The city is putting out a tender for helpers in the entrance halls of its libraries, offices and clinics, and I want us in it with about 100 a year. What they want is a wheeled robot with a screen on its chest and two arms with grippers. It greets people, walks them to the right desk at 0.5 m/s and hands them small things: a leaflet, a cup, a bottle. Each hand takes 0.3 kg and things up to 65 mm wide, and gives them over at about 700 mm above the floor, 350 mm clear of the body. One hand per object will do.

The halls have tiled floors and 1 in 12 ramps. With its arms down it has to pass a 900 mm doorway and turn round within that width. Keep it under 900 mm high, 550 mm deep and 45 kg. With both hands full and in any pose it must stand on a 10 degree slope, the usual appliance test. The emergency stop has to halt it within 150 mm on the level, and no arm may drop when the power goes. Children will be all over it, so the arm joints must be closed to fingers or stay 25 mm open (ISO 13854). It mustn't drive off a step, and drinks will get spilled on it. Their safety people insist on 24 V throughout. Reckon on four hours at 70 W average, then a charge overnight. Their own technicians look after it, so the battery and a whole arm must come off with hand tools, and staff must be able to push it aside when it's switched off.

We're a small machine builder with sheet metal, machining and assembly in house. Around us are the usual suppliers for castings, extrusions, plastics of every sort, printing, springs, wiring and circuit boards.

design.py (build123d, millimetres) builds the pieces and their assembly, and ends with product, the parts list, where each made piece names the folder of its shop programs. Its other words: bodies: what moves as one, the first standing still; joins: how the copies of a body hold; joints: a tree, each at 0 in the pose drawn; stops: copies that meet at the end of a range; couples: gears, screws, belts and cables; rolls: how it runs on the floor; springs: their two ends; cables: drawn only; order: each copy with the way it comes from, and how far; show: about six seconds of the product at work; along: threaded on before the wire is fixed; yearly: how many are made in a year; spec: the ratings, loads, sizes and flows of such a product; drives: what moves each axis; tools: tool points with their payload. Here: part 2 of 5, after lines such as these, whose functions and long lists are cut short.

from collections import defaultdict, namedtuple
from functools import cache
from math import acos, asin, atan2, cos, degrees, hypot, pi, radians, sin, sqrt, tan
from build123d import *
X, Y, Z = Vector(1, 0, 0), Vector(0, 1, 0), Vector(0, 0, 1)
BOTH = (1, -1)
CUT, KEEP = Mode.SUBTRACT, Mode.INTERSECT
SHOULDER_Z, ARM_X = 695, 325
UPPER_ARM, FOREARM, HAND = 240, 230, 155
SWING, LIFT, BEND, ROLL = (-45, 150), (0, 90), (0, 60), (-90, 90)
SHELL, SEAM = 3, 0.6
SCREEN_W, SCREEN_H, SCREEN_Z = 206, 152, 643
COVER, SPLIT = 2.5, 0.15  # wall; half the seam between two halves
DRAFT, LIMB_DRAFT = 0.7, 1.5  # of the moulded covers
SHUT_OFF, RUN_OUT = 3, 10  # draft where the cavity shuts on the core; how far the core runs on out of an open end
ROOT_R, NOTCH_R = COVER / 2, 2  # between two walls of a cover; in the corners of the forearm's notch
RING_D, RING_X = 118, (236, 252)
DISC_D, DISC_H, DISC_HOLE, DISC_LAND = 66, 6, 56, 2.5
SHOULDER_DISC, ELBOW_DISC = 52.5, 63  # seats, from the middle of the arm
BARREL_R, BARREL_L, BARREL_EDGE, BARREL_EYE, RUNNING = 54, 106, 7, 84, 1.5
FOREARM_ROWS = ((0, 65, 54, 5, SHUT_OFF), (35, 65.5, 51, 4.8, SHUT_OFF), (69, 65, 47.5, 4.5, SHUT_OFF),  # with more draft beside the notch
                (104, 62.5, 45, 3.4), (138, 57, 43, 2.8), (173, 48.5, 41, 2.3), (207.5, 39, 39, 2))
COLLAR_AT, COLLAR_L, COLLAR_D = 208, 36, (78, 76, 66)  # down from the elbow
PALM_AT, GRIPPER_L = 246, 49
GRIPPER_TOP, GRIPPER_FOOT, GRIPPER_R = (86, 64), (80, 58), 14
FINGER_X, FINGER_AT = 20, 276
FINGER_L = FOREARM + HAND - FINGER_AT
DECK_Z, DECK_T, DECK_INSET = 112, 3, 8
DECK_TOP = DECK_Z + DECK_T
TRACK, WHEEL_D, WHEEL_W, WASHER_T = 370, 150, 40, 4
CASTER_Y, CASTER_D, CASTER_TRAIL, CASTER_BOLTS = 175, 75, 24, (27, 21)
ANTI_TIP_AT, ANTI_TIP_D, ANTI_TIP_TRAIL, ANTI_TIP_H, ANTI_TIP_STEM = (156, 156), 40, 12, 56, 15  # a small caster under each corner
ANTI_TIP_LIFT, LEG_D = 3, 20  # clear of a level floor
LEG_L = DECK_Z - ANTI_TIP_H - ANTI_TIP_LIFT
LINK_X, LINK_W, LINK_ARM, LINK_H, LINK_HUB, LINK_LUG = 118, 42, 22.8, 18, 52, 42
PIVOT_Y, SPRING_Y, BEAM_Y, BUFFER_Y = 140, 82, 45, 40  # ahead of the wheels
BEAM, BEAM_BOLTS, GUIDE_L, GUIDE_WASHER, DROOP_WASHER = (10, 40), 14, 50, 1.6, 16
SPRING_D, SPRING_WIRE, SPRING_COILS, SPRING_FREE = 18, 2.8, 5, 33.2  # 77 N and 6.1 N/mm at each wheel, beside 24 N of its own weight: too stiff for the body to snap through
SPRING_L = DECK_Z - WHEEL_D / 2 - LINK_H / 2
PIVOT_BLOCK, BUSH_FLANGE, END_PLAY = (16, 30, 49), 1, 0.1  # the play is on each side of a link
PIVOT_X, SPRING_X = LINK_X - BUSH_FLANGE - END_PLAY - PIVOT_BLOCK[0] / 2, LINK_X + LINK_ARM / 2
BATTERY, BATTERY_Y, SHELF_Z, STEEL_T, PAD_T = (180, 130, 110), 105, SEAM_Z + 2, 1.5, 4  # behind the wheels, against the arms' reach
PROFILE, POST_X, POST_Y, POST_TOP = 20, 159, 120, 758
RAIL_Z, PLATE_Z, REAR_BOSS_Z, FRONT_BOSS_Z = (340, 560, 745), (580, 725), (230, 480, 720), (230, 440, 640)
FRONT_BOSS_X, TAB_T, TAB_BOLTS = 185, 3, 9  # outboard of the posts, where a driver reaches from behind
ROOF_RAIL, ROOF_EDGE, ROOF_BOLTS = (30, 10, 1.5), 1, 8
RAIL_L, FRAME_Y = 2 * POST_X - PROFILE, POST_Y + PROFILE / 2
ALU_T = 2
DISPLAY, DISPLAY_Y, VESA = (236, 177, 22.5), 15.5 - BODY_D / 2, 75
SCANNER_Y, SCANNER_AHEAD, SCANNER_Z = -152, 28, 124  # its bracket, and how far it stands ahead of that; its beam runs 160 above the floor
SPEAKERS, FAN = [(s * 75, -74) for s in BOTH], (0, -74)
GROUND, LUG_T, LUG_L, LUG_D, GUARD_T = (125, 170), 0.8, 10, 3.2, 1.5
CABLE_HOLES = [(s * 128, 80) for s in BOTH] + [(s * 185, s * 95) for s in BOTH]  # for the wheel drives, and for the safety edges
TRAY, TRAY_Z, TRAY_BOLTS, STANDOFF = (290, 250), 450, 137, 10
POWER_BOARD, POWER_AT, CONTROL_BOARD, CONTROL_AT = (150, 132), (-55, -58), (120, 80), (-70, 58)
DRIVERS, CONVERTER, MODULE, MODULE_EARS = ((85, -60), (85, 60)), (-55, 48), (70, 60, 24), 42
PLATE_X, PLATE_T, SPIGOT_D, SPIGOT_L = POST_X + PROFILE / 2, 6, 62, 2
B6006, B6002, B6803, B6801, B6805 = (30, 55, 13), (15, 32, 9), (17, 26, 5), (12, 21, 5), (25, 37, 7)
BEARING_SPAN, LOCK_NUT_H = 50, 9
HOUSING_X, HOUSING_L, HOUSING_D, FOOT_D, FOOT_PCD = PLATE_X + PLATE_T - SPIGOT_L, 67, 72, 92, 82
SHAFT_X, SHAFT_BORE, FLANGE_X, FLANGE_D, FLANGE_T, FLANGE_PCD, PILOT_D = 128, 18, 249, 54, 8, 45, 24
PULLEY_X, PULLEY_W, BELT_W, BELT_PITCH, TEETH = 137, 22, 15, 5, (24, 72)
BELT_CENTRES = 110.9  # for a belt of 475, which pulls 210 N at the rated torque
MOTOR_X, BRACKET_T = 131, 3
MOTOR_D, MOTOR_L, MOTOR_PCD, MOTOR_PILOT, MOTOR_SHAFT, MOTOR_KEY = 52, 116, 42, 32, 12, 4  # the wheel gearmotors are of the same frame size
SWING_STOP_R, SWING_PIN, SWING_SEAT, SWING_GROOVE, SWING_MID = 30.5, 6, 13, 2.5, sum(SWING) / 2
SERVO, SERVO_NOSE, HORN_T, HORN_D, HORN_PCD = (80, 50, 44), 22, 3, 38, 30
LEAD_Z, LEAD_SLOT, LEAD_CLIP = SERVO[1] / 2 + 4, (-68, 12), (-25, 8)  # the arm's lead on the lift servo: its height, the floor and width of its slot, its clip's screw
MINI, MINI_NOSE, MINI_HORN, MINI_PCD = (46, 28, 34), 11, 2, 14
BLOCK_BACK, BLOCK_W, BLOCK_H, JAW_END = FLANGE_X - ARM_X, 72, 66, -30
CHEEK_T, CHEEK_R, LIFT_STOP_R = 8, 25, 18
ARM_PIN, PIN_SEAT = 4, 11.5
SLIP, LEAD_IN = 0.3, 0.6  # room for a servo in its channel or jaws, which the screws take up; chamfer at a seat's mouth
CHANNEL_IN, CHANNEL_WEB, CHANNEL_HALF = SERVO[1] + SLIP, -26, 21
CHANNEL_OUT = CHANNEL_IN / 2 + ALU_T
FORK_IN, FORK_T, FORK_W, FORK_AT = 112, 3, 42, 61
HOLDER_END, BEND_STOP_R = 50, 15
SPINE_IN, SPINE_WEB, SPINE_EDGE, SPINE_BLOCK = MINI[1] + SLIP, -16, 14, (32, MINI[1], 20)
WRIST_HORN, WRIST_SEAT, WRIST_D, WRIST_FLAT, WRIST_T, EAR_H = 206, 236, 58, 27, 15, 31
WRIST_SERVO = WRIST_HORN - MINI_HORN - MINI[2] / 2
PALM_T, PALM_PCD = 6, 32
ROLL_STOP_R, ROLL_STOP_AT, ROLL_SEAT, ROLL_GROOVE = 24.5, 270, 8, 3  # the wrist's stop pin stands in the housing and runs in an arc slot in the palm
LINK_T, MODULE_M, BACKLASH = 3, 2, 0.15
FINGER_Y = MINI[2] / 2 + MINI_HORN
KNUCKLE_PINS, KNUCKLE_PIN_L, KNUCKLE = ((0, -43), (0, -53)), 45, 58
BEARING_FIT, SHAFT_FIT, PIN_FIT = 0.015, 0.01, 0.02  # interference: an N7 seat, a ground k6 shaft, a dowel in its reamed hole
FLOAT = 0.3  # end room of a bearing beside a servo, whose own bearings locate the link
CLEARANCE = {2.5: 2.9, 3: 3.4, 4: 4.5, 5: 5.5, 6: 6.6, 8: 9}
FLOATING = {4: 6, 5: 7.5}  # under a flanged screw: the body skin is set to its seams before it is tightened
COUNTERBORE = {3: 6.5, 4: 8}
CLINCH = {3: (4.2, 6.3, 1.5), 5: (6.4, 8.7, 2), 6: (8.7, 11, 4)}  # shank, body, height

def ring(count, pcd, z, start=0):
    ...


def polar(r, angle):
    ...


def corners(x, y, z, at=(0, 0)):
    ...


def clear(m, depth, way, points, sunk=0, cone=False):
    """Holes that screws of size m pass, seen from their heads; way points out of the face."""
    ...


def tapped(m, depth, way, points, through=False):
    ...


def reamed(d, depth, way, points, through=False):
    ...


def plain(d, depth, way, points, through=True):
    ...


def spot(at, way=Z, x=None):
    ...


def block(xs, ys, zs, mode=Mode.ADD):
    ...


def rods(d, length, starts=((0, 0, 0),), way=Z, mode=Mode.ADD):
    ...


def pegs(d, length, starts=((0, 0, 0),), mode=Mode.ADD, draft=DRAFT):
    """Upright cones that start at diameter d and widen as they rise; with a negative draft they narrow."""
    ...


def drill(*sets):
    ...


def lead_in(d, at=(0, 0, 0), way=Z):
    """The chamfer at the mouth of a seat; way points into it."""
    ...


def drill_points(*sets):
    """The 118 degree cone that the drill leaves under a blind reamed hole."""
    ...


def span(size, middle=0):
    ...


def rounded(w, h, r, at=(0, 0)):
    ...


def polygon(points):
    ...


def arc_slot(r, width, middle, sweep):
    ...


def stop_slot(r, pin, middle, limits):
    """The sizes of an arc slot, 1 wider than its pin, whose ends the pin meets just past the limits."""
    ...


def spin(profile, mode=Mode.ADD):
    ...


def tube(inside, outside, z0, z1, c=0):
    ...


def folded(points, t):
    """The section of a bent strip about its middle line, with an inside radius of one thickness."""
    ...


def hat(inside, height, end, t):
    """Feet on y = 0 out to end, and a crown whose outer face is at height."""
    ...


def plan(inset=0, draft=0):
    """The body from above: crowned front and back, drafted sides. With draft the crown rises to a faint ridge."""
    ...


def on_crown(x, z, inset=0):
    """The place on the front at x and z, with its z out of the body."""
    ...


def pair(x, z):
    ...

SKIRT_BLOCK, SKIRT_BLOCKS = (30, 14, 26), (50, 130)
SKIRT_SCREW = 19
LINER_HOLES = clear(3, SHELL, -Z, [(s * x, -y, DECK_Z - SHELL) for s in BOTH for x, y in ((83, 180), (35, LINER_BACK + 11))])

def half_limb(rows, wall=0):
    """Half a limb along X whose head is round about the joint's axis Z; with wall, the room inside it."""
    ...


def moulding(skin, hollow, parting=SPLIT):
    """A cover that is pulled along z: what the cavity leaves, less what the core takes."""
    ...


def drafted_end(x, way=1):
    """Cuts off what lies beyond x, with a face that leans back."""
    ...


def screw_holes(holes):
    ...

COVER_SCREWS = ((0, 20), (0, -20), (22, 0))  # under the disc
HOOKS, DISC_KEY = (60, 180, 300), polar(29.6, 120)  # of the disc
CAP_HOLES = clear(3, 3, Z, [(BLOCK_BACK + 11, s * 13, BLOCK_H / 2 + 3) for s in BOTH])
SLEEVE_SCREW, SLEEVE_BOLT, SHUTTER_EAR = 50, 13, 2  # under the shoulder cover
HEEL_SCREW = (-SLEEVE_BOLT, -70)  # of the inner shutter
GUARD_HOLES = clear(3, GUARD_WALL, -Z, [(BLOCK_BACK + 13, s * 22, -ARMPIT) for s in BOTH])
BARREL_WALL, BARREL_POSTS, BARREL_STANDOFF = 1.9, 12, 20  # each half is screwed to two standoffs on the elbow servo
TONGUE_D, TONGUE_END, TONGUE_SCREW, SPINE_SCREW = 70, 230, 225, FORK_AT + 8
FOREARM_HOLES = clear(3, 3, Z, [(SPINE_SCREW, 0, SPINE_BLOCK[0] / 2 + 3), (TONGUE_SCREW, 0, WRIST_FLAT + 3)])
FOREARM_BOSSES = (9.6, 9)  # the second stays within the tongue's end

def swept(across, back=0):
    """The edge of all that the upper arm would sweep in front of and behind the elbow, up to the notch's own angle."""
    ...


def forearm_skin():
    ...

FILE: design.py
@cache
def forearm_hollow():
    end, notch = FOREARM_ROWS[-1][0], BARREL_L / 2 + RUNNING
    with BuildPart() as elbow_room:
        extrude(Plane.XY.offset(-2) * polygon([swept(0), swept(80), (-80, 80), (-80, -80), swept(-80)]), amount=notch + 2, dir=Z, taper=DRAFT)
        fillet(elbow_room.edges().group_by(Axis.Z)[-1].sort_by(Axis.X)[-2:], NOTCH_R)
    with BuildPart() as part:
        add(half_limb(FOREARM_ROWS, COVER))
        drafted_end(end - 3)
        fillet([e for e in part.faces().sort_by(Axis.X)[-1].edges() if e.center().Z > 0], ROOT_R)
        with Locations(spot((end - 6, 0, 0), X, -Z)):
            Cylinder(TONGUE_D / 2 - COVER, TONGUE_END + RUN_OUT - end + 7, align=(Align.CENTER, Align.CENTER, Align.MIN))
        pegs(DISC_D + 4, 20, [(0, 0, ELBOW_DISC - DISC_LAND)], CUT)
        for d, (x, y, z) in zip(FOREARM_BOSSES, FOREARM_HOLES.points):
            pegs(d, 60, [(x, y, z - FOREARM_HOLES.depth)], CUT)
        for s in BOTH:  # ribs that close the gap to the elbow cover
            extrude(Plane.XY.offset(70) * polygon([swept(s * 32, -1.3), swept(s * 70, -1.3), swept(s * 70, 2.2), swept(s * 32, 2.2)]), amount=73, dir=-Z, taper=DRAFT, mode=CUT)
            fillet(part.edges(Select.LAST).filter_by(lambda e: e.bounding_box().size.Z > notch).sort_by(Axis.X)[-1], ROOT_R)
        add(elbow_room.part)
        rods(DISC_HOLE, DISC_LAND + 2, [(0, 0, ELBOW_DISC - DISC_LAND - 1)])
        rods(4.4, DISC_LAND + 2, [(*DISC_KEY, ELBOW_DISC - DISC_LAND - 1)])
        screw_holes(FOREARM_HOLES)
    return part.part


@cache
def make_forearm_cover():
    with BuildPart() as part:
        moulding(forearm_skin(), forearm_hollow())
    return part.part


@cache
def make_disc():
    """It hides the screws beneath it. A peg lets it seat only where its three hooks latch; they let go on 45 degree ramps."""
    r, barb, hook = DISC_HOLE / 2 - 0.1, 0.8, -DISC_LAND - 0.05
    with BuildPart() as part:
        rods(DISC_D, DISC_H)
        fillet(part.edges().filter_by(GeomType.CIRCLE).sort_by(Axis.Z)[-1], 3)
        rods(DISC_D - 6, DISC_H - 1.4, mode=CUT)
        section = polygon([(r - 0.9, DISC_H - 1), (r, DISC_H - 1), (r, hook), (r + barb, hook - barb), (r + barb, hook - 1), (r - 0.1, hook - 2.4), (r - 0.9, hook - 2.4)])
        for a in HOOKS:
            revolve(Rot(0, 0, a - 8) * Plane.XZ.location * section, Axis.Z, 16)
        rods(3, DISC_H + 0.2, [(*DISC_KEY, -2.2)])
        block((-DISC_D, 1.6 - DISC_D / 2), span(8), (0, 4.2), CUT)  # a notch for a blade
    return part.part


RING_SCREW = 214
RING_HOLES = [clear(3, 4, s * X, [(s * (HOUSING_D / 2 + 4), 0, RING_SCREW - RING_X[0])]) for s in BOTH]


@cache
def make_shoulder_ring():
    r, hub, length, start = RING_D / 2, HOUSING_D / 2 + 0.3, RING_X[1] - RING_X[0], RING_SCREW - RING_X[0] - 6
    with BuildPart() as part:
        spin([(hub, start, 0.5), (hub + 3, start), (hub + 3, 0), (r, 0, 1), (r, length, 0.6), (r - COVER, length), (r - COVER, COVER), (hub, COVER)])
        for h in RING_HOLES:
            rods(9, 2.5, h.points, -h.way)
        drill(*RING_HOLES)
    return part.part


COLLAR_FLOOR, COLLAR_PCD = COLLAR_AT + COLLAR_L - WRIST_SEAT, 50
COLLAR = [(20.5, 0, 0.5), (COLLAR_D[2] / 2, 0), (COLLAR_D[2] / 2 + 3.2, 5), (COLLAR_D[1] / 2, 14), (COLLAR_D[0] / 2, COLLAR_L, 0.4),
          (TONGUE_D / 2 + 0.3, COLLAR_L, 0.5), (TONGUE_D / 2 + 0.3, 14), (WRIST_D / 2 + 0.2, 11), (WRIST_D / 2 + 0.2, COLLAR_FLOOR), (20.5, COLLAR_FLOOR, 0.5)]
COLLAR_HOLES = clear(3, COLLAR_FLOOR, -Z, ring(3, COLLAR_PCD, 0, 90), sunk=3.5)
ROLL_PIN = polar(ROLL_STOP_R, ROLL_STOP_AT)
COLLAR_PIN_HOLE = clear(ARM_PIN, COLLAR_FLOOR, -Z, [(*ROLL_PIN, 0)])  # the stop pin passes


@cache
def make_wrist_collar():
    with BuildPart() as part:
        spin(COLLAR)
        drill(COLLAR_HOLES, COLLAR_PIN_HOLE)
    return part.part


GRIPPER_HOLES = [clear(3, COVER, s * X, [(s * GRIPPER_TOP[0] / 2, 0, -PALM_T / 2 - 0.3)], cone=True) for s in BOTH]


def gripper_body(wall):
    size = lambda w, d: rounded(w - 2 * wall, d - 2 * wall, GRIPPER_R - wall)
    with BuildPart() as part:
        loft([Plane.XY.offset(1 + wall) * size(*GRIPPER_TOP), Plane.XY.offset(-12) * size(*GRIPPER_TOP), Plane.XY.offset(wall - GRIPPER_L) * size(*GRIPPER_FOOT)], ruled=True)
        fillet(part.edges().group_by(Axis.Z)[0], 4.5 - wall)
    return part.part


@cache
def make_gripper_cover():
    with BuildPart() as part:
        add(gripper_body(0))
        add(gripper_body(COVER), mode=CUT)
        extrude(rounded(72, 46, 2), amount=-GRIPPER_L - 1, mode=CUT)
        for s in BOTH:  # the open fingers' links pass here
            block(span(GRIPPER_TOP[0]), (s * (FINGER_Y - 1), s * (FINGER_Y + LINK_T + 1)), (-GRIPPER_L - 1, 11 - GRIPPER_L), CUT)
        drill(*GRIPPER_HOLES)
    return part.part


PAD, PAD_AT = (13, 14, 2), 7.5 - FINGER_L
PAD_APART, TIP_PLAY = 27, 0.25  # two pads a finger keep a load from turning; room to each link
TIP_HOLE, TIP_SLOT = 3.1, 4  # the lower pin locates the tip; the upper lies in a slot along the finger, and keeps it from turning


@cache
def make_fingertip():
    """About the finger's pivot: it hangs along -y, and closes toward -x."""
    face, wide = PAD[2] + 0.05 - FINGER_X, FINGER_Y + LINK_T
    with BuildPart() as part:
        with BuildSketch():
            with BuildLine():
                Polyline((-9.5, -KNUCKLE), (-9.5, 20 - KNUCKLE), (9, 20 - KNUCKLE), (9, -KNUCKLE))
                ThreePointArc((9, -KNUCKLE), (4, -84), (-8, 3 - FINGER_L))
                ThreePointArc((-8, 3 - FINGER_L), (-11, 0.8 - FINGER_L), (-14.5, -FINGER_L))
                Polyline((-14.5, -FINGER_L), (face, -FINGER_L), (face, 15 - FINGER_L))
                ThreePointArc((face, 15 - FINGER_L), (-12, -79), (-9.5, -KNUCKLE))
            make_face()
        extrude(amount=wide, both=True)
        taper = [(FINGER_Y - TIP_PLAY, 0), (FINGER_Y - TIP_PLAY, -KNUCKLE - 0.3), (wide, -KNUCKLE - 0.3), (wide, -KNUCKLE - 6), (wide - 1, -FINGER_L)]
        extrude(Plane(origin=(0, 0, 0), x_dir=Z, z_dir=-X) * polygon([*taper, *[(-z, y) for z, y in taper[::-1]]]), amount=30, both=True, mode=KEEP)
        pocket = [(15.5, 0), (15.5, -KNUCKLE - 22)]
        extrude(Plane(origin=(-7.5, 0, 0), x_dir=Z, z_dir=-X) * polygon([*pocket, *[(-z, y) for z, y in pocket[::-1]]]), amount=10.5, dir=X, mode=CUT)
        drill(plain(TIP_HOLE, 2 * wide, Z, [(*KNUCKLE_PINS[1], wide)]))
        with BuildSketch():
            with Locations(KNUCKLE_PINS[0]):
                SlotOverall(TIP_SLOT, TIP_HOLE, rotation=90)
        extrude(amount=wide, both=True, mode=CUT)
    return part.part


@cache
def make_finger_pad():
    with BuildPart() as part:
        extrude(rounded(*PAD[:2], 2), amount=PAD[2])
    return part.part


# ================================================================ chassis
SKIRT_SEATS = [Rot(0, 0, turn) * on_crown(s * x, DECK_TOP, SHELL) for turn in (0, 180) for s in BOTH for x in SKIRT_BLOCKS]
CHASSIS_POSTS = clear(5, DECK_T, -Z, corners(POST_X, POST_Y, 0))
CHASSIS_PIVOTS = [clear(5, DECK_T, Z, [(s * PIVOT_X, k * 8 - PIVOT_Y, DECK_T) for k in BOTH]) for s in BOTH]
CHASSIS_SKIRT = plain(FLOATING[4], DECK_T, -Z, [(*tuple((seat * Pos(0, 0, -SKIRT_SCREW)).position)[:2], 0) for seat in SKIRT_SEATS])
CHASSIS_TOP_NUTS = plain(CLINCH[6][0], DECK_T, Z, [p for s in BOTH for p in corners(*CASTER_BOLTS, DECK_T, (0, s * CASTER_Y))])
CHASSIS_GUIDES = clear(6, DECK_T, Z, [(s * SPRING_X, -SPRING_Y, DECK_T) for s in BOTH])
CHASSIS_LEGS = clear(8, DECK_T, Z, corners(*ANTI_TIP_AT, DECK_T))
SHELF_BOLTS = (102, 42)
CHASSIS_LOW_NUTS = plain(CLINCH[5][0], DECK_T, -Z, corners(*SHELF_BOLTS, 0, (0, BATTERY_Y)))
SCANNER_FEET, SPEAKER_BOLTS, FAN_BOLTS = 56, 18, 20
CHASSIS_TAPPED = tapped(3, DECK_T, Z, [
    *[(x, s * y, DECK_T) for s in BOTH for x, y, _ in LINER_HOLES.points], *[(s * SCANNER_FEET, SCANNER_Y, DECK_T) for s in BOTH], (*GROUND, DECK_T),
    *[(x + s * k, y + s * k, DECK_T) for s in BOTH for places, k in ((SPEAKERS, SPEAKER_BOLTS), ([FAN], FAN_BOLTS)) for x, y in places],
], True)


@cache
def make_chassis():
    with BuildPart() as part:
        extrude(plan(DECK_INSET), amount=DECK_T, dir=Z)
        with BuildSketch():
            with Locations(*[(s * (TRACK / 2 + 26), 0) for s in BOTH]):
                RectangleRounded(100, WHEEL_D, 8)
            for at in (*SPEAKERS, FAN):
                for k, length in ((-2, 20), (-1, 34), (0, 38), (1, 34), (2, 20)):
                    with Locations((at[0], at[1] + 7.5 * k)):
                        SlotOverall(length, 4)
            with Locations(*CABLE_HOLES):
                Circle(9)
        extrude(amount=DECK_T, mode=CUT)
        drill(CHASSIS_POSTS, *CHASSIS_PIVOTS, CHASSIS_GUIDES, CHASSIS_LEGS, CHASSIS_SKIRT, CHASSIS_TOP_NUTS, CHASSIS_LOW_NUTS, CHASSIS_TAPPED)
    return part.part


LEG_HOLES = [tapped(8, 17, Z, [(0, 0, 0)]), tapped(8, 17, -Z, [(0, 0, -LEG_L)])]


@cache
def make_corner_leg():
    with BuildPart() as part:
        rods(LEG_D, LEG_L, way=-Z)
        drill(*LEG_HOLES)
    return part.part


LINK_LIP, PIVOT_BOSS = 2, 24
CLIP_Z, CLIP_GROOVE = LINK_W - LINK_LIP - 2 * B6002[2], (33.7, 1.3)  # for a DIN 472 circlip
LINK_HOLES = {
    "motor": clear(4, LINK_W, Z, ring(4, MOTOR_PCD, LINK_W, 45)),
    "pivot": reamed(12, LINK_ARM, -Z, [(-PIVOT_Y, 0, 0)], True),
    "guide": plain(11, LINK_H, Y, [(-SPRING_Y, LINK_H / 2, LINK_ARM / 2)]),
    "beam": clear(5, LINK_ARM, -Z, [(-BEAM_Y, s * BEAM_BOLTS, 0) for s in BOTH]),
}


@cache
def make_swing_link():
    lug = BEAM_Y + 10
    with BuildPart() as part:
        with BuildSketch() as outline:
            Circle(LINK_HUB / 2)
            add(rounded(lug, LINK_LUG, 3, (-lug / 2, 0)))
            Rectangle(PIVOT_Y, LINK_H, align=(Align.MAX, Align.CENTER))
            with Locations((-PIVOT_Y, 0)):
                Circle(PIVOT_BOSS / 2)
            fillet([v for v in outline.vertices() if abs(abs(v.Y) - LINK_H / 2) < 0.01 or abs(abs(v.Y) - LINK_LUG / 2) < 0.01 and v.X > -LINK_HUB / 2], 7)
        extrude(amount=LINK_ARM)
        rods(LINK_HUB, LINK_W)
        rods(B6002[1], LINK_W - LINK_LIP, mode=CUT)
        rods(B6002[1] - 4, LINK_W, mode=CUT)
        rods(*CLIP_GROOVE, [(0, 0, CLIP_Z)], -Z, CUT)
        drill(*LINK_HOLES.values())
        lead_in(B6002[1])
    return part.part


BEAM_HOLES = [tapped(5, 16, s * X, [(s * LINK_X, 0, k * BEAM_BOLTS) for k in BOTH]) for s in BOTH]


@cache
def make_axle_beam():
    """It makes one axle of the two links, so that the body cannot roll on its springs."""
    with BuildPart() as part:
        block(span(2 * LINK_X), span(BEAM[0]), span(BEAM[1]))
        drill(*BEAM_HOLES)
    return part.part


PIVOT_HOLES = [tapped(8, PIVOT_BLOCK[0], X, [(PIVOT_BLOCK[0] / 2, 0, WHEEL_D / 2 - DECK_Z)], True), tapped(5, 15, Z, [(0, k * 8, 0) for k in BOTH])]


@cache
def make_pivot_block():
    with BuildPart() as part:
        block(span(PIVOT_BLOCK[0]), span(PIVOT_BLOCK[1]), (-PIVOT_BLOCK[2], 0))
        drill(*PIVOT_HOLES)
    return part.part


AXLE_START, AXLE_D = 3, B6002[0] + SHAFT_FIT  # it starts this far from the gearmotor's face
AXLE_HEAD, AXLE_L = CLIP_Z - AXLE_START, TRACK / 2 + WHEEL_W / 2 - LINK_X - AXLE_START - 1
AXLE_BOSS, AXLE_SLOT = 24, 13  # the motor shaft's key drives in a slot whose round end is this far in
AXLE = [(0, 0), (AXLE_BOSS / 2, 0, 0.5), (AXLE_BOSS / 2, AXLE_HEAD - 2, 0.5), (10, AXLE_HEAD - 2), (10, AXLE_HEAD, 0.3), (AXLE_D / 2, AXLE_HEAD), (AXLE_D / 2, AXLE_L, 0.7), (0, AXLE_L)]
AXLE_HOLES = [reamed(MOTOR_SHAFT, 15.5, -Z, [(0, 0, 0)]), tapped(6, 14, Z, [(0, 0, AXLE_L)])]
AXLE_KEY = (5, 20, 3, AXLE_L - 30)  # DIN 6885: width, length, depth, middle


KEY_FIT = 0.02  # P9


def keyway(key, r, tight=KEY_FIT):
    width, length, depth, middle = key
    with BuildSketch(Plane(origin=(r - depth, 0, middle), x_dir=Z, z_dir=X)) as sketch:
        SlotOverall(length, width - tight)
    return sketch.sketch


@cache
def make_wheel_axle():
    with BuildPart() as part:
        spin(AXLE)
        extrude(keyway(AXLE_KEY, B6002[0] / 2), amount=5, mode=CUT)
        extrude(keyway((MOTOR_KEY, 2 * AXLE_SLOT + MOTOR_KEY, 1, 0), MOTOR_SHAFT / 2, 0), amount=AXLE_BOSS, mode=CUT)
        drill(*AXLE_HOLES)
        lead_in(MOTOR_SHAFT)
    return part.part


@cache
def make_wheel_spring():
    with BuildPart() as part:
        spin(tube(SPRING_D - 2 * SPRING_WIRE, SPRING_D, 0, SPRING_L))
    return part.part


SHELF_H, SHELF_W, STRAP_Y, STRAP_H = SHELF_Z - DECK_TOP, BATTERY[0] + 2, (16, 60), BATTERY[2] + 1
CLAMP, CLAMP_AT, CLAMP_TOP = (110, 48, 3), BATTERY[1] / 2 + 0.7 * PAD_T, STRAP_H + 25
SHELF_FEET = clear(5, ALU_T, Z, corners(*SHELF_BOLTS, ALU_T - SHELF_H))
strap_screws = lambda s, x: [(s * x, y, -SHELF_H / 2) for y in (STRAP_Y[0] + 10, STRAP_Y[1] - 10)]
SHELF_NUTS = [plain(CLINCH[5][0], ALU_T, -s * X, strap_screws(s, SHELF_W / 2 - ALU_T)) for s in BOTH]
STRAP_HOLES = [clear(5, ALU_T, s * X, strap_screws(s, SHELF_W / 2 + SLIP / 2 + ALU_T)) for s in BOTH]
STRAP_NUTS = plain(CLINCH[5][0], ALU_T, -Y, [(s * 40, CLAMP_AT - ALU_T, CLAMP_TOP - 11) for s in BOTH])
CLAMP_HOLES = clear(5, CLAMP[2], Z, [(x, z, CLAMP[2]) for x, _, z in STRAP_NUTS.points])


@cache
def make_battery_tray():
    """A shelf level with the sill of the hatch, with a stop at its front."""
    t, stop = ALU_T, -BATTERY[1] / 2 - ALU_T / 2
    with BuildPart() as part:
        extrude(Plane.XZ.offset(-stop - 6) * Pos(0, -SHELF_H) * hat(SHELF_W - 2 * t, SHELF_H, SHELF_BOLTS[0] + 9, t), amount=BATTERY[1] + 5, dir=Y)
        extrude(Plane.YZ * folded([(stop, 25), (stop, -t / 2), (stop + 20, -t / 2)], t), amount=BATTERY[0] / 2 - 20, both=True)
        extrude(rounded(BATTERY[0] - 60, BATTERY[1] - 50, 10), amount=-t, mode=CUT)
        drill(SHELF_FEET, *SHELF_NUTS)
    return part.part


@cache
def make_battery_strap():
    """The battery slides in under it; its flange takes the clamp."""
    t, leg, top, flange = ALU_T, (SHELF_W + SLIP + ALU_T) / 2, STRAP_H + ALU_T / 2, CLAMP_AT - ALU_T / 2
    with BuildPart() as part:
        extrude(Plane.XZ.offset(-STRAP_Y[0]) * folded([(-leg, 10 - SHELF_H), (-leg, top), (leg, top), (leg, 10 - SHELF_H)], t), amount=STRAP_Y[1] - STRAP_Y[0], dir=Y)
        extrude(Plane.YZ * folded([(flange - 20, top), (flange, top), (flange, CLAMP_TOP)], t), amount=CLAMP[0] / 2, both=True)
        drill(*STRAP_HOLES, STRAP_NUTS)
    return part.part


@cache
def make_battery_clamp():
    with BuildPart() as part:
        extrude(rounded(*CLAMP[:2], 5, (0, CLAMP_TOP - CLAMP[1] / 2)), amount=CLAMP[2])
        drill(CLAMP_HOLES)
    return part.part


@cache
def make_battery_pad():
    with BuildPart() as part:
        extrude(rounded(CLAMP[0] - 10, 16, 3), amount=PAD_T)
    return part.part


SCANNER_H = SCANNER_Z - DECK_TOP
SCANNER_HOLES = [clear(3, STEEL_T, Z, [(s * SCANNER_FEET, 0, STEEL_T) for s in BOTH]), clear(3, STEEL_T, -Z, corners(21, 21, SCANNER_H - STEEL_T, (0, -SCANNER_AHEAD)))]


@cache
def make_scanner_bracket():
    crown, rise = 32, SCANNER_H - STEEL_T
    half = [(crown, rise + STEEL_T / 2), (crown + rise / tan(radians(30)), STEEL_T / 2), (SCANNER_FEET + 8, STEEL_T / 2)]
    with BuildPart() as part:
        extrude(Plane.XZ * folded([(-x, z) for x, z in half[::-1]] + half, STEEL_T), amount=28, both=True)
        extrude(Plane.XY.offset(SCANNER_H) * rounded(56, 56, 6, (0, -SCANNER_AHEAD)), amount=STEEL_T, dir=-Z)
        drill(*SCANNER_HOLES)
    return part.part


# ================================================================ frame
SLOT = [(3, 10), (3, 8.2), (5.5, 8.2), (5.5, 6.6), (2.8, 3.9)]  # half a 6 mm T-slot of the 20 x 20 series
PROFILE_CORE = 4.2


def profile_outline():
    side = [(10, 9.2), (9.2, 10), *SLOT, *[(-x, y) for x, y in SLOT[::-1]]]
    return [p for turn in (lambda x, y: (x, y), lambda x, y: (-y, x), lambda x, y: (-x, -y), lambda x, y: (y, -x)) for p in (turn(*q) for q in side)]


POST_L = POST_TOP - DECK_TOP
POST_HOLES = [tapped(5, 20, -Z, [(0, 0, 0)]), clear(5, PROFILE, X, [(PROFILE / 2, 0, z - DECK_TOP) for z in RAIL_Z])]
RAIL_HOLES = [tapped(5, 18, s * Z, [(0, 0, s * RAIL_L / 2)]) for s in BOTH]


@cache
def make_post():
    with BuildPart() as part:
        extrude(polygon(profile_outline()), amount=POST_L, dir=Z)
        rods(PROFILE_CORE, POST_L, mode=CUT)
        drill(*POST_HOLES)
    return part.part


@cache
def make_rail():
    with BuildPart() as part:
        extrude(polygon(profile_outline()), amount=RAIL_L / 2, both=True)
        rods(PROFILE_CORE, RAIL_L, [(0, 0, -RAIL_L / 2)], mode=CUT)
        drill(*RAIL_HOLES)
    return part.part


THRUST_D, THRUST_T = 18, 5
THRUST_WASHER = [(CLEARANCE[5] / 2, 0), (THRUST_D / 2, 0), (THRUST_D / 2, THRUST_T, LEAD_IN), (CLEARANCE[5] / 2, THRUST_T)]


@cache
def make_post_washer():
    """It bridges the post's slot, so that a rail's screw bears on the solid corners and not on the lips."""
    with BuildPart() as part:
        spin(THRUST_WASHER)
    return part.part


TAB_HOLES = [clear(4, TAB_T, Z, [(0, s * TAB_BOLTS, TAB_T) for s in BOTH]), plain(FLOATING[5], TAB_T, -Z, [(FRONT_BOSS_X - POST_X, 0, 0)])]


@cache
def make_boss_tab():
    length = FRONT_BOSS_X - POST_X + PROFILE
    with BuildPart() as part:
        extrude(rounded(length, 2 * TAB_BOLTS + 14, 4, ((length - PROFILE) / 2, 0)), amount=TAB_T)
        drill(*TAB_HOLES)
    return part.part


ROOF_RAIL_L, ROOF_SEAT = 2 * (PLATE_X + PLATE_T + 4), PLATE_X + PLATE_T / 2
ROOF_HOLES = [clear(3, ROOF_RAIL[2], Z, corners(ROOF_SEAT, ROOF_BOLTS, ROOF_RAIL[2])), plain(COUNTERBORE[3], ROOF_RAIL[2], Z, corners(ROOF_SEAT, ROOF_BOLTS, ROOF_RAIL[1]))]


@cache
def make_roof_rail():
    """It lies on the shoulder plates, and takes the weight of whoever leans on the roof."""
    w, h, wall = ROOF_RAIL
    with BuildPart() as part:
        extrude(Plane.YZ * rounded(w, h, ROOF_EDGE, (0, h / 2)), amount=ROOF_RAIL_L / 2, both=True)
        block(span(ROOF_RAIL_L), span(w - 2 * wall), (wall, h - wall), CUT)
        drill(*ROOF_HOLES)
    return part.part


UPPER_RAILS = (RAIL_Z[1] + RAIL_Z[2]) / 2
RAIL_HALF = (RAIL_Z[2] - RAIL_Z[1]) / 2
BRACKET_H = -DISPLAY_Y - DISPLAY[2] - FRAME_Y
SCREEN_HOLES = [clear(4, ALU_T, Z, corners(RAIL_HALF, 40, ALU_T)), clear(4, ALU_T, -Z, corners(VESA / 2, VESA / 2, BRACKET_H - ALU_T, (SCREEN_Z - UPPER_RAILS, 0)))]  # VESA 75


@cache
def make_screen_bracket():
    with BuildPart() as part:
        extrude(Plane.XZ * hat(140, BRACKET_H, RAIL_HALF + 10, ALU_T), amount=52, both=True)
        drill(*SCREEN_HOLES)
        extrude(rounded(46, 46, 8, (SCREEN_Z - UPPER_RAILS, 0)), amount=BRACKET_H, mode=CUT)
    return part.part


def board_holes(size, at=(0, 0), z=0):
    return corners(size[0] / 2 - 5, size[1] / 2 - 5, z, at)


TRAY_HOLES = {
    "rails": clear(4, ALU_T, Z, corners(TRAY_BOLTS, (RAIL_Z[1] - RAIL_Z[0]) / 2, ALU_T)),
    "standoffs": plain(CLINCH[3][0], ALU_T, Z, board_holes(POWER_BOARD, POWER_AT, ALU_T) + board_holes(CONTROL_BOARD, CONTROL_AT, ALU_T)),
    "drivers": plain(CLINCH[3][0], ALU_T, -Z, [(x + s * MODULE_EARS, y, 0) for x, y in DRIVERS for s in BOTH]),
    "converter": plain(CLINCH[3][0], ALU_T, Z, [(CONVERTER[0] + s * MODULE_EARS, CONVERTER[1], ALU_T) for s in BOTH]),
}
TRAY_WINDOWS = ((26, 70, (18, 58)), (120, 100, POWER_AT), (90, 46, (DRIVERS[0][0], 0)))  # for cables, and for air behind the power board and between the drivers


@cache
def make_board_tray():
    with BuildPart() as part:
        extrude(rounded(*TRAY, 6), amount=ALU_T)
        for w, h, at in TRAY_WINDOWS:
            extrude(rounded(w, h, 10, at), amount=ALU_T, mode=CUT)
        drill(*TRAY_HOLES.values())
    return part.part


POWER_PLUGS = {"battery": (-64, -8), "charger": (-52, 59), "logic": (-20, 59), "link": (12, 59), "left arm": (37, 59), "right arm": (56, 59),
               "swing driver": (67, 6), "wheel driver": (67, -12), "rocker": (-34, -26), "stop": (12, -26),
               "left release": (-54, -36), "wheel release": (-38, -36), "right release": (-22, -36),
               "left swing brake": (-56, -59), "left wheel brake": (-44, -59), "right wheel brake": (-32, -59), "right swing brake": (-20, -59)}
CONTROL_PLUGS = {"left encoder": (-38, 34), "right encoder": (-18, 34), "computer": (2, 34), "fan": (20, 34), "CAN": (54, 20), "link": (-20, -33),
                 "left front": (-54, 18), "left rear": (-54, 0), "right front": (54, 2), "right rear": (54, -16),
                 "left front cliff": (-54, -18), "left rear cliff": (8, -34), "right rear cliff": (22, -34), "right front cliff": (36, -34),
                 "left front side": (37, 2), "left rear side": (37, -14), "right front side": (45, 2), "right rear side": (45, -14), "left edge": (29, 4), "right edge": (29, -10)}
BOARD_T = 1.6


def bare_board(size):
    with BuildPart() as part:
        extrude(rounded(*size, 2), amount=BOARD_T)
        drill(plain(3.2, BOARD_T, Z, board_holes(size, z=BOARD_T)))
    return part.part


@cache
def make_power_board():
    return bare_board(POWER_BOARD)


@cache
def make_controller_board():
    return bare_board(CONTROL_BOARD)


# ================================================================ shoulder swing: z along the axis, x up
MOTOR_FEET = (18, 51)
READ_HEAD = [(35, s * 9, 0) for s in BOTH]
PLATE_HOLES = {
    "posts": clear(5, PLATE_T, Z, [(z - SHOULDER_Z, s * POST_Y, PLATE_T) for z in PLATE_Z for s in BOTH]),
    "pilots": plain(THRUST_D + 0.3, PLATE_T, Z, [(z - SHOULDER_Z, s * POST_Y, PLATE_T) for z in RAIL_Z[1:] for s in BOTH]),  # it hangs on the washers of the rails' screws
    "roof": tapped(3, 8, X, [(POST_TOP - SHOULDER_Z, s * ROOF_BOLTS, PLATE_T / 2) for s in BOTH]),
    "housing": tapped(4, PLATE_T, Z, ring(6, FOOT_PCD, PLATE_T, 30), True),
    "motor": tapped(4, PLATE_T, Z, corners(*MOTOR_FEET, PLATE_T, (-BELT_CENTRES, 0)), True),
    "head": tapped(3, PLATE_T, Z, [(x, y, PLATE_T) for x, y, _ in READ_HEAD], True),
}
PLATE_BORE = B6006[1] - 5


@cache
def make_shoulder_plate():
    top, foot = POST_TOP - SHOULDER_Z, RAIL_Z[1] - SHOULDER_Z - 13
    with BuildPart() as part:
        with BuildSketch():
            add(rounded(top - foot, 2 * FRAME_Y, 8, ((top + foot) / 2, 0)))
            with Locations(*[p[:2] for p in PLATE_HOLES["pilots"].points]):
                Circle(THRUST_D / 2 + PLATE_T + 0.5)
            for s in BOTH:
                add(rounded(120, 56, 10, (-10, s * 80)), mode=CUT)
                add(rounded(56, 46, 10, (-108, s * 85)), mode=CUT)
                add(rounded(60, 8, 3, (FRONT_BOSS_Z[2] - SHOULDER_Z, s * (FRAME_Y + 1))), mode=CUT)
            add(rounded(72, 62, 10, (-96, 0)), mode=CUT)
        extrude(amount=PLATE_T)
        rods(PLATE_BORE, PLATE_T, mode=CUT)
        rods(SPIGOT_D, SPIGOT_L, [(0, 0, PLATE_T - SPIGOT_L)], mode=CUT)
        lead_in(SPIGOT_D, (0, 0, PLATE_T), -Z)
        drill(*PLATE_HOLES.values())
    return part.part

SEAT_L, FOOT_T = BEARING_SPAN + B6006[2], 6
SPIGOT_RELIEF = 0.3  # the spigot only centres, and stays off the floor of its recess: the foot alone seats on the plate
HOUSING = [(B6006[1] / 2, SPIGOT_RELIEF, 0.5), (SPIGOT_D / 2 - 0.03, SPIGOT_RELIEF, 0.3), (SPIGOT_D / 2 - 0.03, SPIGOT_L), (FOOT_D / 2, SPIGOT_L, 0.5), (FOOT_D / 2, SPIGOT_L + FOOT_T, 0.5),
           (HOUSING_D / 2, SPIGOT_L + FOOT_T), (HOUSING_D / 2, HOUSING_L, 0.7), (PLATE_BORE / 2, HOUSING_L), (PLATE_BORE / 2, SEAT_L), (B6006[1] / 2, SEAT_L)]
HOUSING_HOLES = [clear(4, FOOT_T, Z, ring(6, FOOT_PCD, SPIGOT_L + FOOT_T, 30)), *[tapped(3, 8.6, s * X, [(s * HOUSING_D / 2, 0, RING_SCREW - HOUSING_X)], True) for s in BOTH]]
SWING_SLOT = stop_slot(SWING_STOP_R, SWING_PIN, 0, SWING)
HOUSING_WAIST = (63, B6006[2], 35)  # diameter, start and end: turned down between the inner bearing and the ring's hub


@cache
def make_swing_housing():
    with BuildPart() as part:
        spin(HOUSING)
        spin(tube(HOUSING_WAIST[0], HOUSING_D, *HOUSING_WAIST[1:]), CUT)
        extrude(Plane.XY.offset(HOUSING_L) * arc_slot(*SWING_SLOT), amount=SWING_GROOVE, dir=-Z, mode=CUT)
        drill(*HOUSING_HOLES)
    return part.part


SHAFT_L, SHAFT_SEAT, NUT_THREAD, NUT_RELIEF = FLANGE_X - SHAFT_X, HOUSING_X + SEAT_L - SHAFT_X, 9.5, (27.7, 3)  # M30 x 1.5
SHAFT_D = B6006[0] + SHAFT_FIT
SHAFT = [(SHAFT_BORE / 2, 0, 1), (B6006[0] / 2, 0, 1.1), (B6006[0] / 2, NUT_THREAD + 1), (SHAFT_D / 2, NUT_THREAD + 2), (SHAFT_D / 2, SHAFT_SEAT),
         (18, SHAFT_SEAT, 0.3), (18, SHAFT_L - FLANGE_T), (FLANGE_D / 2, SHAFT_L - FLANGE_T, 0.5), (FLANGE_D / 2, SHAFT_L, 0.5),
         (PILOT_D / 2 - 0.02, SHAFT_L), (PILOT_D / 2 - 0.02, SHAFT_L + 2, 0.5), (SHAFT_BORE / 2, SHAFT_L + 2, 1)]
SHAFT_HOLES = [tapped(4, FLANGE_T, Z, ring(6, FLANGE_PCD, SHAFT_L, 30), True), reamed(3 - PIN_FIT, FLANGE_T, Z, [(FLANGE_PCD / 2, 0, SHAFT_L)], True)]
SHAFT_KEY, SHAFT_KEY_H, HUB_KEYWAY = (8, 18, 4, PULLEY_X - SHAFT_X + 12.9), 7, 3.3  # DIN 6885 for a shaft of 30


@cache
def make_swing_shaft():
    with BuildPart() as part:
        spin(SHAFT)
        spin(tube(NUT_RELIEF[0], FLANGE_D, NUT_THREAD, NUT_THREAD + NUT_RELIEF[1]), CUT)
        extrude(keyway(SHAFT_KEY, B6006[0] / 2), amount=5, mode=CUT)
        drill(*SHAFT_HOLES)
    return part.part


INNER_SPACER, OUTER_SPACER = (tube(a, b, 0, BEARING_SPAN - B6006[2], 0.3) for a, b in ((30.2, 35), (50.5, 54.8)))


@cache
def make_inner_spacer():
    with BuildPart() as part:
        spin(INNER_SPACER)
    return part.part


@cache
def make_outer_spacer():
    with BuildPart() as part:
        spin(OUTER_SPACER)
    return part.part


MOTOR_RISE = PLATE_X - MOTOR_X
MOTOR_HOLES = clear(4, BRACKET_T, -Z, ring(4, MOTOR_PCD, MOTOR_RISE - BRACKET_T, 45))


@cache
def make_motor_bracket():
    """Its feet are slotted to tension the belt."""
    with BuildPart() as part:
        extrude(Plane.YZ * hat(72, MOTOR_RISE, MOTOR_FEET[1] + 8, BRACKET_T), amount=28, both=True)
        with BuildSketch():
            with Locations(*corners(*MOTOR_FEET, 0)):
                SlotCenterToCenter(6, 4.5)
            Circle(MOTOR_PILOT / 2 + 0.15)
        extrude(amount=MOTOR_RISE, mode=CUT)
        drill(MOTOR_HOLES)
    return part.part


# ================================================================ shoulder lift: about the lift axis y, x outward
SERVO_TAIL, JAWS = SERVO_NOSE - SERVO[0], (-SERVO[1] / 2 - SLIP, SERVO[1] / 2)
CHEEK_BOLTS = [(BLOCK_BACK + 10, s * 10) for s in BOTH] + [(JAW_END - 7, s * (BLOCK_H + SERVO[1]) / 4) for s in BOTH]
JAW_BOLTS = [(x, s * 14) for x in (-46, -36) for s in BOTH]
BLOCK_HOLES = {
    "flange": clear(4, SERVO_TAIL - BLOCK_BACK, X, [(SERVO_TAIL, y, z) for z, y, _ in ring(6, FLANGE_PCD, 0, 30)], sunk=5),
    "dowel": plain(3.05, 5.5, -X, [(BLOCK_BACK, 0, FLANGE_PCD / 2)], False),
    "stop": reamed(SWING_PIN - PIN_FIT, SWING_SEAT, -X, [(BLOCK_BACK, *polar(SWING_STOP_R, 90 + s * SWING_MID)) for s in BOTH]),
    "servo": clear(4, (BLOCK_H - SERVO[1]) / 2, Z, [(x, y, BLOCK_H / 2) for x, y in JAW_BOLTS]),
    "cap": tapped(3, 6, Z, [(x, y, BLOCK_H / 2) for x, y, _ in CAP_HOLES.points]),
    "guard": tapped(3, 7, -Z, [(x, y, -BLOCK_H / 2) for x, y, _ in GUARD_HOLES.points]),
    **{f"cheek {s}": tapped(4, 10, s * Y, [(x, s * BLOCK_W / 2, z) for x, z in CHEEK_BOLTS]) for s in BOTH},
}


@cache
def make_shoulder_block():
    with BuildPart() as part:
        block((BLOCK_BACK, JAW_END), span(BLOCK_W), span(BLOCK_H))
        block((SERVO_TAIL, 0), span(BLOCK_W), JAWS, CUT)
        chamfer([e for e in part.edges().filter_by(Axis.Y).group_by(Axis.X)[-1] if abs(e.center().Z) < BLOCK_H / 2 - 1], LEAD_IN)
        rods(PILOT_D, 2.5, [(BLOCK_BACK, 0, 0)], X, CUT)
        lead_in(PILOT_D, (BLOCK_BACK, 0, 0), X)
        rods(SHAFT_BORE, -BLOCK_BACK, [(BLOCK_BACK, 0, 0)], X, CUT)
        block((LEAD_SLOT[0], 0), span(LEAD_SLOT[1]), (0, BLOCK_H), CUT)  # the arm's lead and its plug come up here
        drill(*BLOCK_HOLES.values())
    return part.part


CHEEK_HOLES = [clear(4, CHEEK_T, Z, [(x, y, CHEEK_T) for x, y in CHEEK_BOLTS], sunk=4.4), tapped(3, CHEEK_T, Z, [(-x, y, CHEEK_T) for x, y in COVER_SCREWS], True)]
LIFT_SLOT = stop_slot(LIFT_STOP_R, ARM_PIN, 0, LIFT)


def cheek_outline(grow=0):
    waist = CHEEK_BOLTS[2][1] + 6
    with BuildSketch() as outline:
        half = [(0, CHEEK_R), (JAW_END - 1, waist), (JAW_END - 13, waist), (BLOCK_BACK + 4, 17)]
        add(polygon([*half, *[(x, -y) for x, y in half[::-1]]]))
        fillet([v for v in outline.vertices() if v.X < -1], 4)
        Circle(CHEEK_R)
        if grow:
            offset(amount=grow)
    return outline.sketch


@cache
def make_shoulder_cheek():
    with BuildPart() as part:
        extrude(cheek_outline(), amount=CHEEK_T, dir=Z)
        rods(B6803[1] - BEARING_FIT, B6803[2], mode=CUT)
        lead_in(B6803[1] - BEARING_FIT)
        rods(B6803[1] - 3, CHEEK_T, mode=CUT)
        extrude(arc_slot(*LIFT_SLOT), amount=4, dir=Z, mode=CUT)
        drill(*CHEEK_HOLES)
    return part.part


HORN_PILOT, HUB_R, HUB_T = 10, 23, 8
HUB_SEAT = (BLOCK_W - CHANNEL_IN) / 2 - ALU_T
SHOULDER_HUB = [(0, -4), (HORN_PILOT / 2 - 0.02, -4, 0.5), (HORN_PILOT / 2 - 0.02, 0), (HUB_R, 0, 0.4), (HUB_R, HUB_T, 0.4), (9.8, HUB_T), (9.8, HUB_SEAT - FLOAT),
                (B6803[0] / 2, HUB_SEAT - FLOAT), (B6803[0] / 2, HUB_SEAT + B6803[2], 0.5), (0, HUB_SEAT + B6803[2])]
HUB_HOLES = [clear(3, HUB_T, Z, ring(4, HORN_PCD, HUB_T), cone=True), reamed(ARM_PIN - PIN_FIT, HUB_T, Z, [(*polar(LIFT_STOP_R, 45), HUB_T)], True)]


@cache
def make_shoulder_hub():
    with BuildPart() as part:
        spin(SHOULDER_HUB)
        drill(*HUB_HOLES)
    return part.part


ELBOW_BOLTS = (-46, 0)  # along the elbow servo
WEB_ENDS = (72, 180)  # down from the lift axis; the armpit guard goes in above the web
CHANNEL_HOLES = {
    **{f"nuts {s}": plain(CLINCH[3][0], ALU_T, -s * Y, [(x, s * CHANNEL_IN / 2, z) for x, z in (*pair(SLEEVE_BOLT, -SLEEVE_SCREW), HEEL_SCREW)]) for s in BOTH},
    **{f"posts {s}": clear(3, ALU_T, s * Y, [(k * BARREL_POSTS, s * CHANNEL_OUT, -UPPER_ARM) for k in BOTH]) for s in BOTH},
    **{f"servo {s}": clear(4, ALU_T, s * Y, [(0, s * CHANNEL_OUT, -UPPER_ARM - x) for x in ELBOW_BOLTS]) for s in BOTH},
    **{f"horn {s}": clear(3, ALU_T, s * Y, [(x, s * CHANNEL_OUT, z) for x, z, _ in ring(4, HORN_PCD, 0)]) for s in BOTH},
}


def channel(web, edge, inside, t):
    half = (inside + t) / 2
    return folded([(edge, half), (web + t / 2, half), (web + t / 2, -half), (edge, -half)], t)


@cache
def make_upper_arm_channel():
    end = UPPER_ARM + 12
    with BuildPart() as part:
        extrude(Plane.XY.offset(-WEB_ENDS[0]) * channel(CHANNEL_WEB, CHANNEL_HALF, CHANNEL_IN, ALU_T), amount=WEB_ENDS[1] - WEB_ENDS[0], dir=-Z)
        with BuildSketch(Plane.XZ.offset(CHANNEL_IN / 2), Plane.XZ.offset(-CHANNEL_OUT)):
            Circle(CHANNEL_HALF)
            Rectangle(2 * CHANNEL_HALF, end - 20, align=(Align.CENTER, Align.MAX))
            add(rounded(2 * CHANNEL_HALF, 60, 8, (0, 30 - end)))
        extrude(amount=ALU_T)
        with BuildSketch(Plane.XZ):
            Circle(HORN_PILOT / 2 + 0.15)
            with Locations((2, -88), (2, -148)):
                SlotOverall(48, 18, rotation=90)
        extrude(amount=CHANNEL_OUT, both=True, mode=CUT)
        drill(*CHANNEL_HOLES.values())
    return part.part


# ================================================================ elbow
ELBOW_HUB_L = FORK_IN / 2 - SERVO[2] / 2 - HORN_T
ELBOW_HUB = [(0, -2), (HORN_PILOT / 2 - 0.02, -2, 0.5), (HORN_PILOT / 2 - 0.02, 0), (HORN_D / 2, 0, 0.4), (HORN_D / 2, ELBOW_HUB_L, 0.8), (11, ELBOW_HUB_L, 0.5), (11, 4), (0, 4)]
ELBOW_HUB_HOLES = clear(3, ELBOW_HUB_L, Z, ring(4, HORN_PCD, ELBOW_HUB_L))


@cache
def make_elbow_hub():
    with BuildPart() as part:
        spin(ELBOW_HUB)
        drill(ELBOW_HUB_HOLES)
    return part.part


HOLDER_L, HOLDER_BORE, HOLDER_SEAT = HOLDER_END - SERVO[2] / 2, 18, B6801[1] - BEARING_FIT
HOLDER = [(HOLDER_BORE / 2, 0, 0.5), (HORN_D / 2, 0, 0.4), (HORN_D / 2, HOLDER_L, 0.4), (HOLDER_SEAT / 2, HOLDER_L, 0.4), (HOLDER_SEAT / 2, HOLDER_L - B6801[2]), (HOLDER_BORE / 2, HOLDER_L - B6801[2])]
HOLDER_HOLES = [clear(3, HOLDER_L, Z, ring(4, HORN_PCD, HOLDER_L)), reamed(ARM_PIN + 0.03, PIN_SEAT, Z, [(*polar(BEND_STOP_R, s * BEND[1] / 2), HOLDER_L) for s in BOTH])]


@cache
def make_bearing_holder():
    with BuildPart() as part:
        spin(HOLDER)
        drill(*HOLDER_HOLES)
        drill_points(HOLDER_HOLES[1])
    return part.part


FORK_OUT, STUB_D, STUB_T = FORK_IN / 2 + FORK_T, 14.6, 2.5
STUB_SEAT = HOLDER_END - FORK_OUT
STUB_BOLTS = [polar(13, a) for a in (100, 180, 260)]
JOURNAL_D = B6801[0] - 0.02  # it slides into the floating bearing by hand: no force goes through the balls or the servo
ELBOW_AXLE = [(0, STUB_SEAT - B6801[2]), (JOURNAL_D / 2, STUB_SEAT - B6801[2], 0.5), (JOURNAL_D / 2, STUB_SEAT + FLOAT), (STUB_D / 2, STUB_SEAT + FLOAT), (STUB_D / 2, 0), (18, 0, 0.3), (18, STUB_T, 0.3), (0, STUB_T)]
ELBOW_AXLE_HOLES = clear(3, STUB_T, Z, [(x, y, STUB_T) for x, y in STUB_BOLTS])


@cache
def make_elbow_axle():
    with BuildPart() as part:
        spin(ELBOW_AXLE)
        drill(ELBOW_AXLE_HOLES)
    return part.part


SPINE_BOLTS = (10, 8)
FORK_HOLES = {
    "hub": clear(3, FORK_T, X, [(FORK_OUT, y, z) for y, z, _ in ring(4, HORN_PCD, 0)]),
    "block": clear(4, FORK_T, Z, corners(*SPINE_BOLTS, FORK_T - FORK_AT)),
    "stub": plain(STUB_D + 0.2, FORK_T, -X, [(-FORK_OUT, 0, 0)]),
    "axle": tapped(3, FORK_T, -X, [(-FORK_OUT, y, z) for z, y in STUB_BOLTS], True),
}


@cache
def make_elbow_fork():
    leg, floor = (FORK_IN + FORK_T) / 2, FORK_T / 2 - FORK_AT
    with BuildPart() as part:
        extrude(Plane.XZ * folded([(-leg, 0), (-leg, floor), (leg, floor), (leg, 0)], FORK_T), amount=FORK_W / 2, both=True)
        rods(FORK_W, FORK_T, [(FORK_IN / 2, 0, 0), (-FORK_OUT, 0, 0)], X)
        extrude(Plane.YZ.offset(-FORK_OUT) * arc_slot(*stop_slot(BEND_STOP_R, ARM_PIN, 90, BEND)), amount=FORK_T, dir=X, mode=CUT)
        drill(*FORK_HOLES.values())
    return part.part


# ================================================================ forearm and wrist
SPINE_SIDE, SPINE_SIDE_AT = (-5, 9), FORK_AT + SPINE_BLOCK[2] - 4.5
SPINE_BLOCK_HOLES = [
    tapped(4, 8.5, Z, corners(*SPINE_BOLTS, 0)),
    *[tapped(3, 7, s * X, [(s * SPINE_BLOCK[0] / 2, 0, FORK_AT - SPINE_SCREW)]) for s in BOTH],
    *[tapped(3, 7, s * Y, [(x, s * MINI[1] / 2, FORK_AT - SPINE_SIDE_AT) for x in SPINE_SIDE]) for s in BOTH],
]


@cache
def make_forearm_block():
    with BuildPart() as part:
        block(span(SPINE_BLOCK[0]), span(SPINE_BLOCK[1]), (-SPINE_BLOCK[2], 0))
        drill(*SPINE_BLOCK_HOLES)
    return part.part


SPINE_OUT, MINI_ROW = SPINE_IN / 2 + ALU_T, 11
SPINE_HOLES = {name: [clear(3, ALU_T, s * Y, [(x, s * SPINE_OUT, -at) for x in xs]) for s in BOTH]
               for name, at, xs in (("block", SPINE_SIDE_AT, SPINE_SIDE), ("upper", WRIST_SERVO - MINI_ROW, (2,)), ("lower", WRIST_SERVO + MINI_ROW, SPINE_SIDE))}


@cache
def make_forearm_channel():
    start, end = FORK_AT + SPINE_BLOCK[2] + 2, WRIST_HORN - MINI_HORN
    with BuildPart() as part:
        extrude(Plane.XY.offset(-start) * channel(SPINE_WEB, SPINE_EDGE, SPINE_IN, ALU_T), amount=WRIST_SERVO - 20 - start, dir=-Z)
        for s in BOTH:
            block((SPINE_WEB + 5, SPINE_EDGE), (s * SPINE_IN / 2, s * SPINE_OUT), (-end, -FORK_AT - 0.5))
        drill(*[h for pair in SPINE_HOLES.values() for h in pair])
    return part.part


EAR_IN, EAR_T, WRIST_BORE = SPINE_OUT + 0.1, 4, 31
EAR_HOLES = [clear(3, EAR_T, s * Y, [(x, s * (EAR_IN + EAR_T), WRIST_SEAT - WRIST_SERVO - MINI_ROW) for x in SPINE_SIDE]) for s in BOTH]
WRIST_HOLES = [tapped(3, 8, -Z, ring(3, COLLAR_PCD, 0, 90)), *EAR_HOLES, *[tapped(3, 6, s * X, [(s * WRIST_FLAT, 0, WRIST_SEAT - TONGUE_SCREW)]) for s in BOTH]]
WRIST_PIN_HOLE = reamed(ARM_PIN - PIN_FIT, ROLL_SEAT, -Z, [(*ROLL_PIN, 0)])


@cache
def make_wrist_housing():
    with BuildPart() as part:
        rods(WRIST_D, WRIST_T)
        block(span(2 * WRIST_FLAT), span(WRIST_D + 1), (0, WRIST_T), KEEP)
        for s in BOTH:
            block(span(32), (s * EAR_IN, s * (EAR_IN + EAR_T)), (WRIST_T, WRIST_T + EAR_H))
        chamfer([e for e in part.edges().filter_by(Axis.X).group_by(Axis.Z)[-1] if abs(e.center().Y) < EAR_IN + 1], LEAD_IN)
        rods(B6805[1] - BEARING_FIT, B6805[2], mode=CUT)
        lead_in(B6805[1] - BEARING_FIT)
        rods(WRIST_BORE, WRIST_T, mode=CUT)
        drill(*WRIST_HOLES, WRIST_PIN_HOLE)
        drill_points(WRIST_PIN_HOLE)
    return part.part


WRIST_L, WRIST_SHOULDER, WRIST_WAY = PALM_AT - WRIST_HORN, PALM_AT - WRIST_SEAT, 8.5  # the gripper lead's plug passes
WRIST_SHAFT = [(10, -2, 0.4), (PILOT_D / 2 - 0.02, -2, 0.4), (PILOT_D / 2 - 0.02, 0), (19.5, 0, 0.4), (19.5, WRIST_SHOULDER - 2, 0.4), (14.2, WRIST_SHOULDER - 2), (14.2, WRIST_SHOULDER - FLOAT),
               (B6805[0] / 2, WRIST_SHOULDER - FLOAT), (B6805[0] / 2, WRIST_L, 0.7), (WRIST_WAY / 2, WRIST_L), (WRIST_WAY / 2, WRIST_L - 3), (10, WRIST_L - 3)]
WRIST_SHAFT_HOLES = [clear(2.5, 3, -Z, ring(4, MINI_PCD, WRIST_L - 3, 45)), tapped(3, WRIST_SHOULDER - 2, -Z, ring(4, PALM_PCD, 0, 45), True)]


@cache
def make_wrist_shaft():
    with BuildPart() as part:
        spin(WRIST_SHAFT)
        drill(*WRIST_SHAFT_HOLES)
    return part.part


# ================================================================ gripper
PALM = (GRIPPER_TOP[0] - 2 * COVER - 0.4, GRIPPER_TOP[1] - 2 * COVER - 0.6)
SLOT_D, PALM_SLOTS, LINK_SLOT = 8, [((-22, s * 22.5), (22, s * 22.5)) for s in BOTH], ((0, -18), (0, -32))
PIVOT_Z, MINI_END = PALM_AT - FINGER_AT, 9
LEG_X, LUG_X = (FINGER_X + MINI_NOSE, FINGER_X + MINI_NOSE + 5), (FINGER_X + MINI_NOSE - MINI[0] - 11, FINGER_X + MINI_NOSE - MINI[0] - 0.5)
PALM_HOLES = {
    "shaft": clear(3, PALM_T, -Z, ring(4, PALM_PCD, -PALM_T, 45)),  # the gripper plate: four M3 on a 32 circle
    "leg": clear(3, 5, X, [(LEG_X[1], 0, PIVOT_Z + k * MINI_END) for k in BOTH], cone=True),
    **{f"pin {s}": reamed(3 - PIN_FIT, 10.2, s * Y, [(-FINGER_X, s * (FINGER_Y - 0.8), PIVOT_Z)]) for s in BOTH},
    **{f"cover {s}": tapped(3, 7, s * X, [(s * PALM[0] / 2, 0, -PALM_T / 2 - 0.3)]) for s in BOTH},
}
ROLL_SLOT = stop_slot(ROLL_STOP_R, ARM_PIN, ROLL_STOP_AT, ROLL)


def straight_slot(start, end):
    with BuildSketch() as sketch:
        SlotCenterPoint((Vector(start) + Vector(end)) / 2, end, SLOT_D)
    return sketch.sketch


@cache
def make_palm():
    with BuildPart() as part:
        extrude(rounded(*PALM, GRIPPER_R - COVER), amount=-PALM_T)
        block(LEG_X, span(20), (PIVOT_Z - MINI[1] / 2, -PALM_T))
        block(LUG_X, span(2 * FINGER_Y - 1.6), (PIVOT_Z - MINI[1] / 2, -PALM_T))
        chamfer([e for e in part.edges().filter_by(Axis.Z) if e.center().Z < -PALM_T and LUG_X[0] + 1 < e.center().X < LEG_X[1] - 1], LEAD_IN)
        rods(PILOT_D, 2.5, way=-Z, mode=CUT)
        lead_in(PILOT_D, way=-Z)
        rods(20, PALM_T, way=-Z, mode=CUT)
        for ends in PALM_SLOTS:
            extrude(straight_slot(*ends), amount=PALM_T, dir=-Z, mode=CUT)
        extrude(arc_slot(*ROLL_SLOT), amount=ROLL_GROOVE, dir=-Z, mode=CUT)
        drill(*PALM_HOLES.values())
        drill_points(*[PALM_HOLES[f"pin {s}"] for s in BOTH])
    return part.part


SECTOR_TEETH = 2 * FINGER_X // MODULE_M


def sector(middles):
    """Involute teeth with round roots at those angles, on a fan from the pivot."""
    base, tip = FINGER_X * cos(radians(20)), FINGER_X + MODULE_M
    roll = lambda r: tan(acos(base / r)) - acos(base / r)
    half = lambda r: degrees(pi / 2 / SECTOR_TEETH - BACKLASH / 2 / FINGER_X + roll(FINGER_X) - roll(r))
    with BuildSketch() as sketch:
        with BuildLine():
            for a in middles:
                for s in BOTH:
                    ThreePointArc(*[polar(r, a + s * half(r)) for r in (base, FINGER_X + 0.2, tip)])
                Line(polar(tip, a - half(tip)), polar(tip, a + half(tip)))
            for a, b in zip(middles, middles[1:]):
                ThreePointArc(polar(base, a + half(base)), polar(FINGER_X - 1.25 * MODULE_M + 0.1, (a + b) / 2), polar(base, b - half(base)))
            Polyline(polar(base, middles[0] - half(base)), (0, 0), polar(base, middles[-1] + half(base)))
        make_face()
    return sketch.sketch
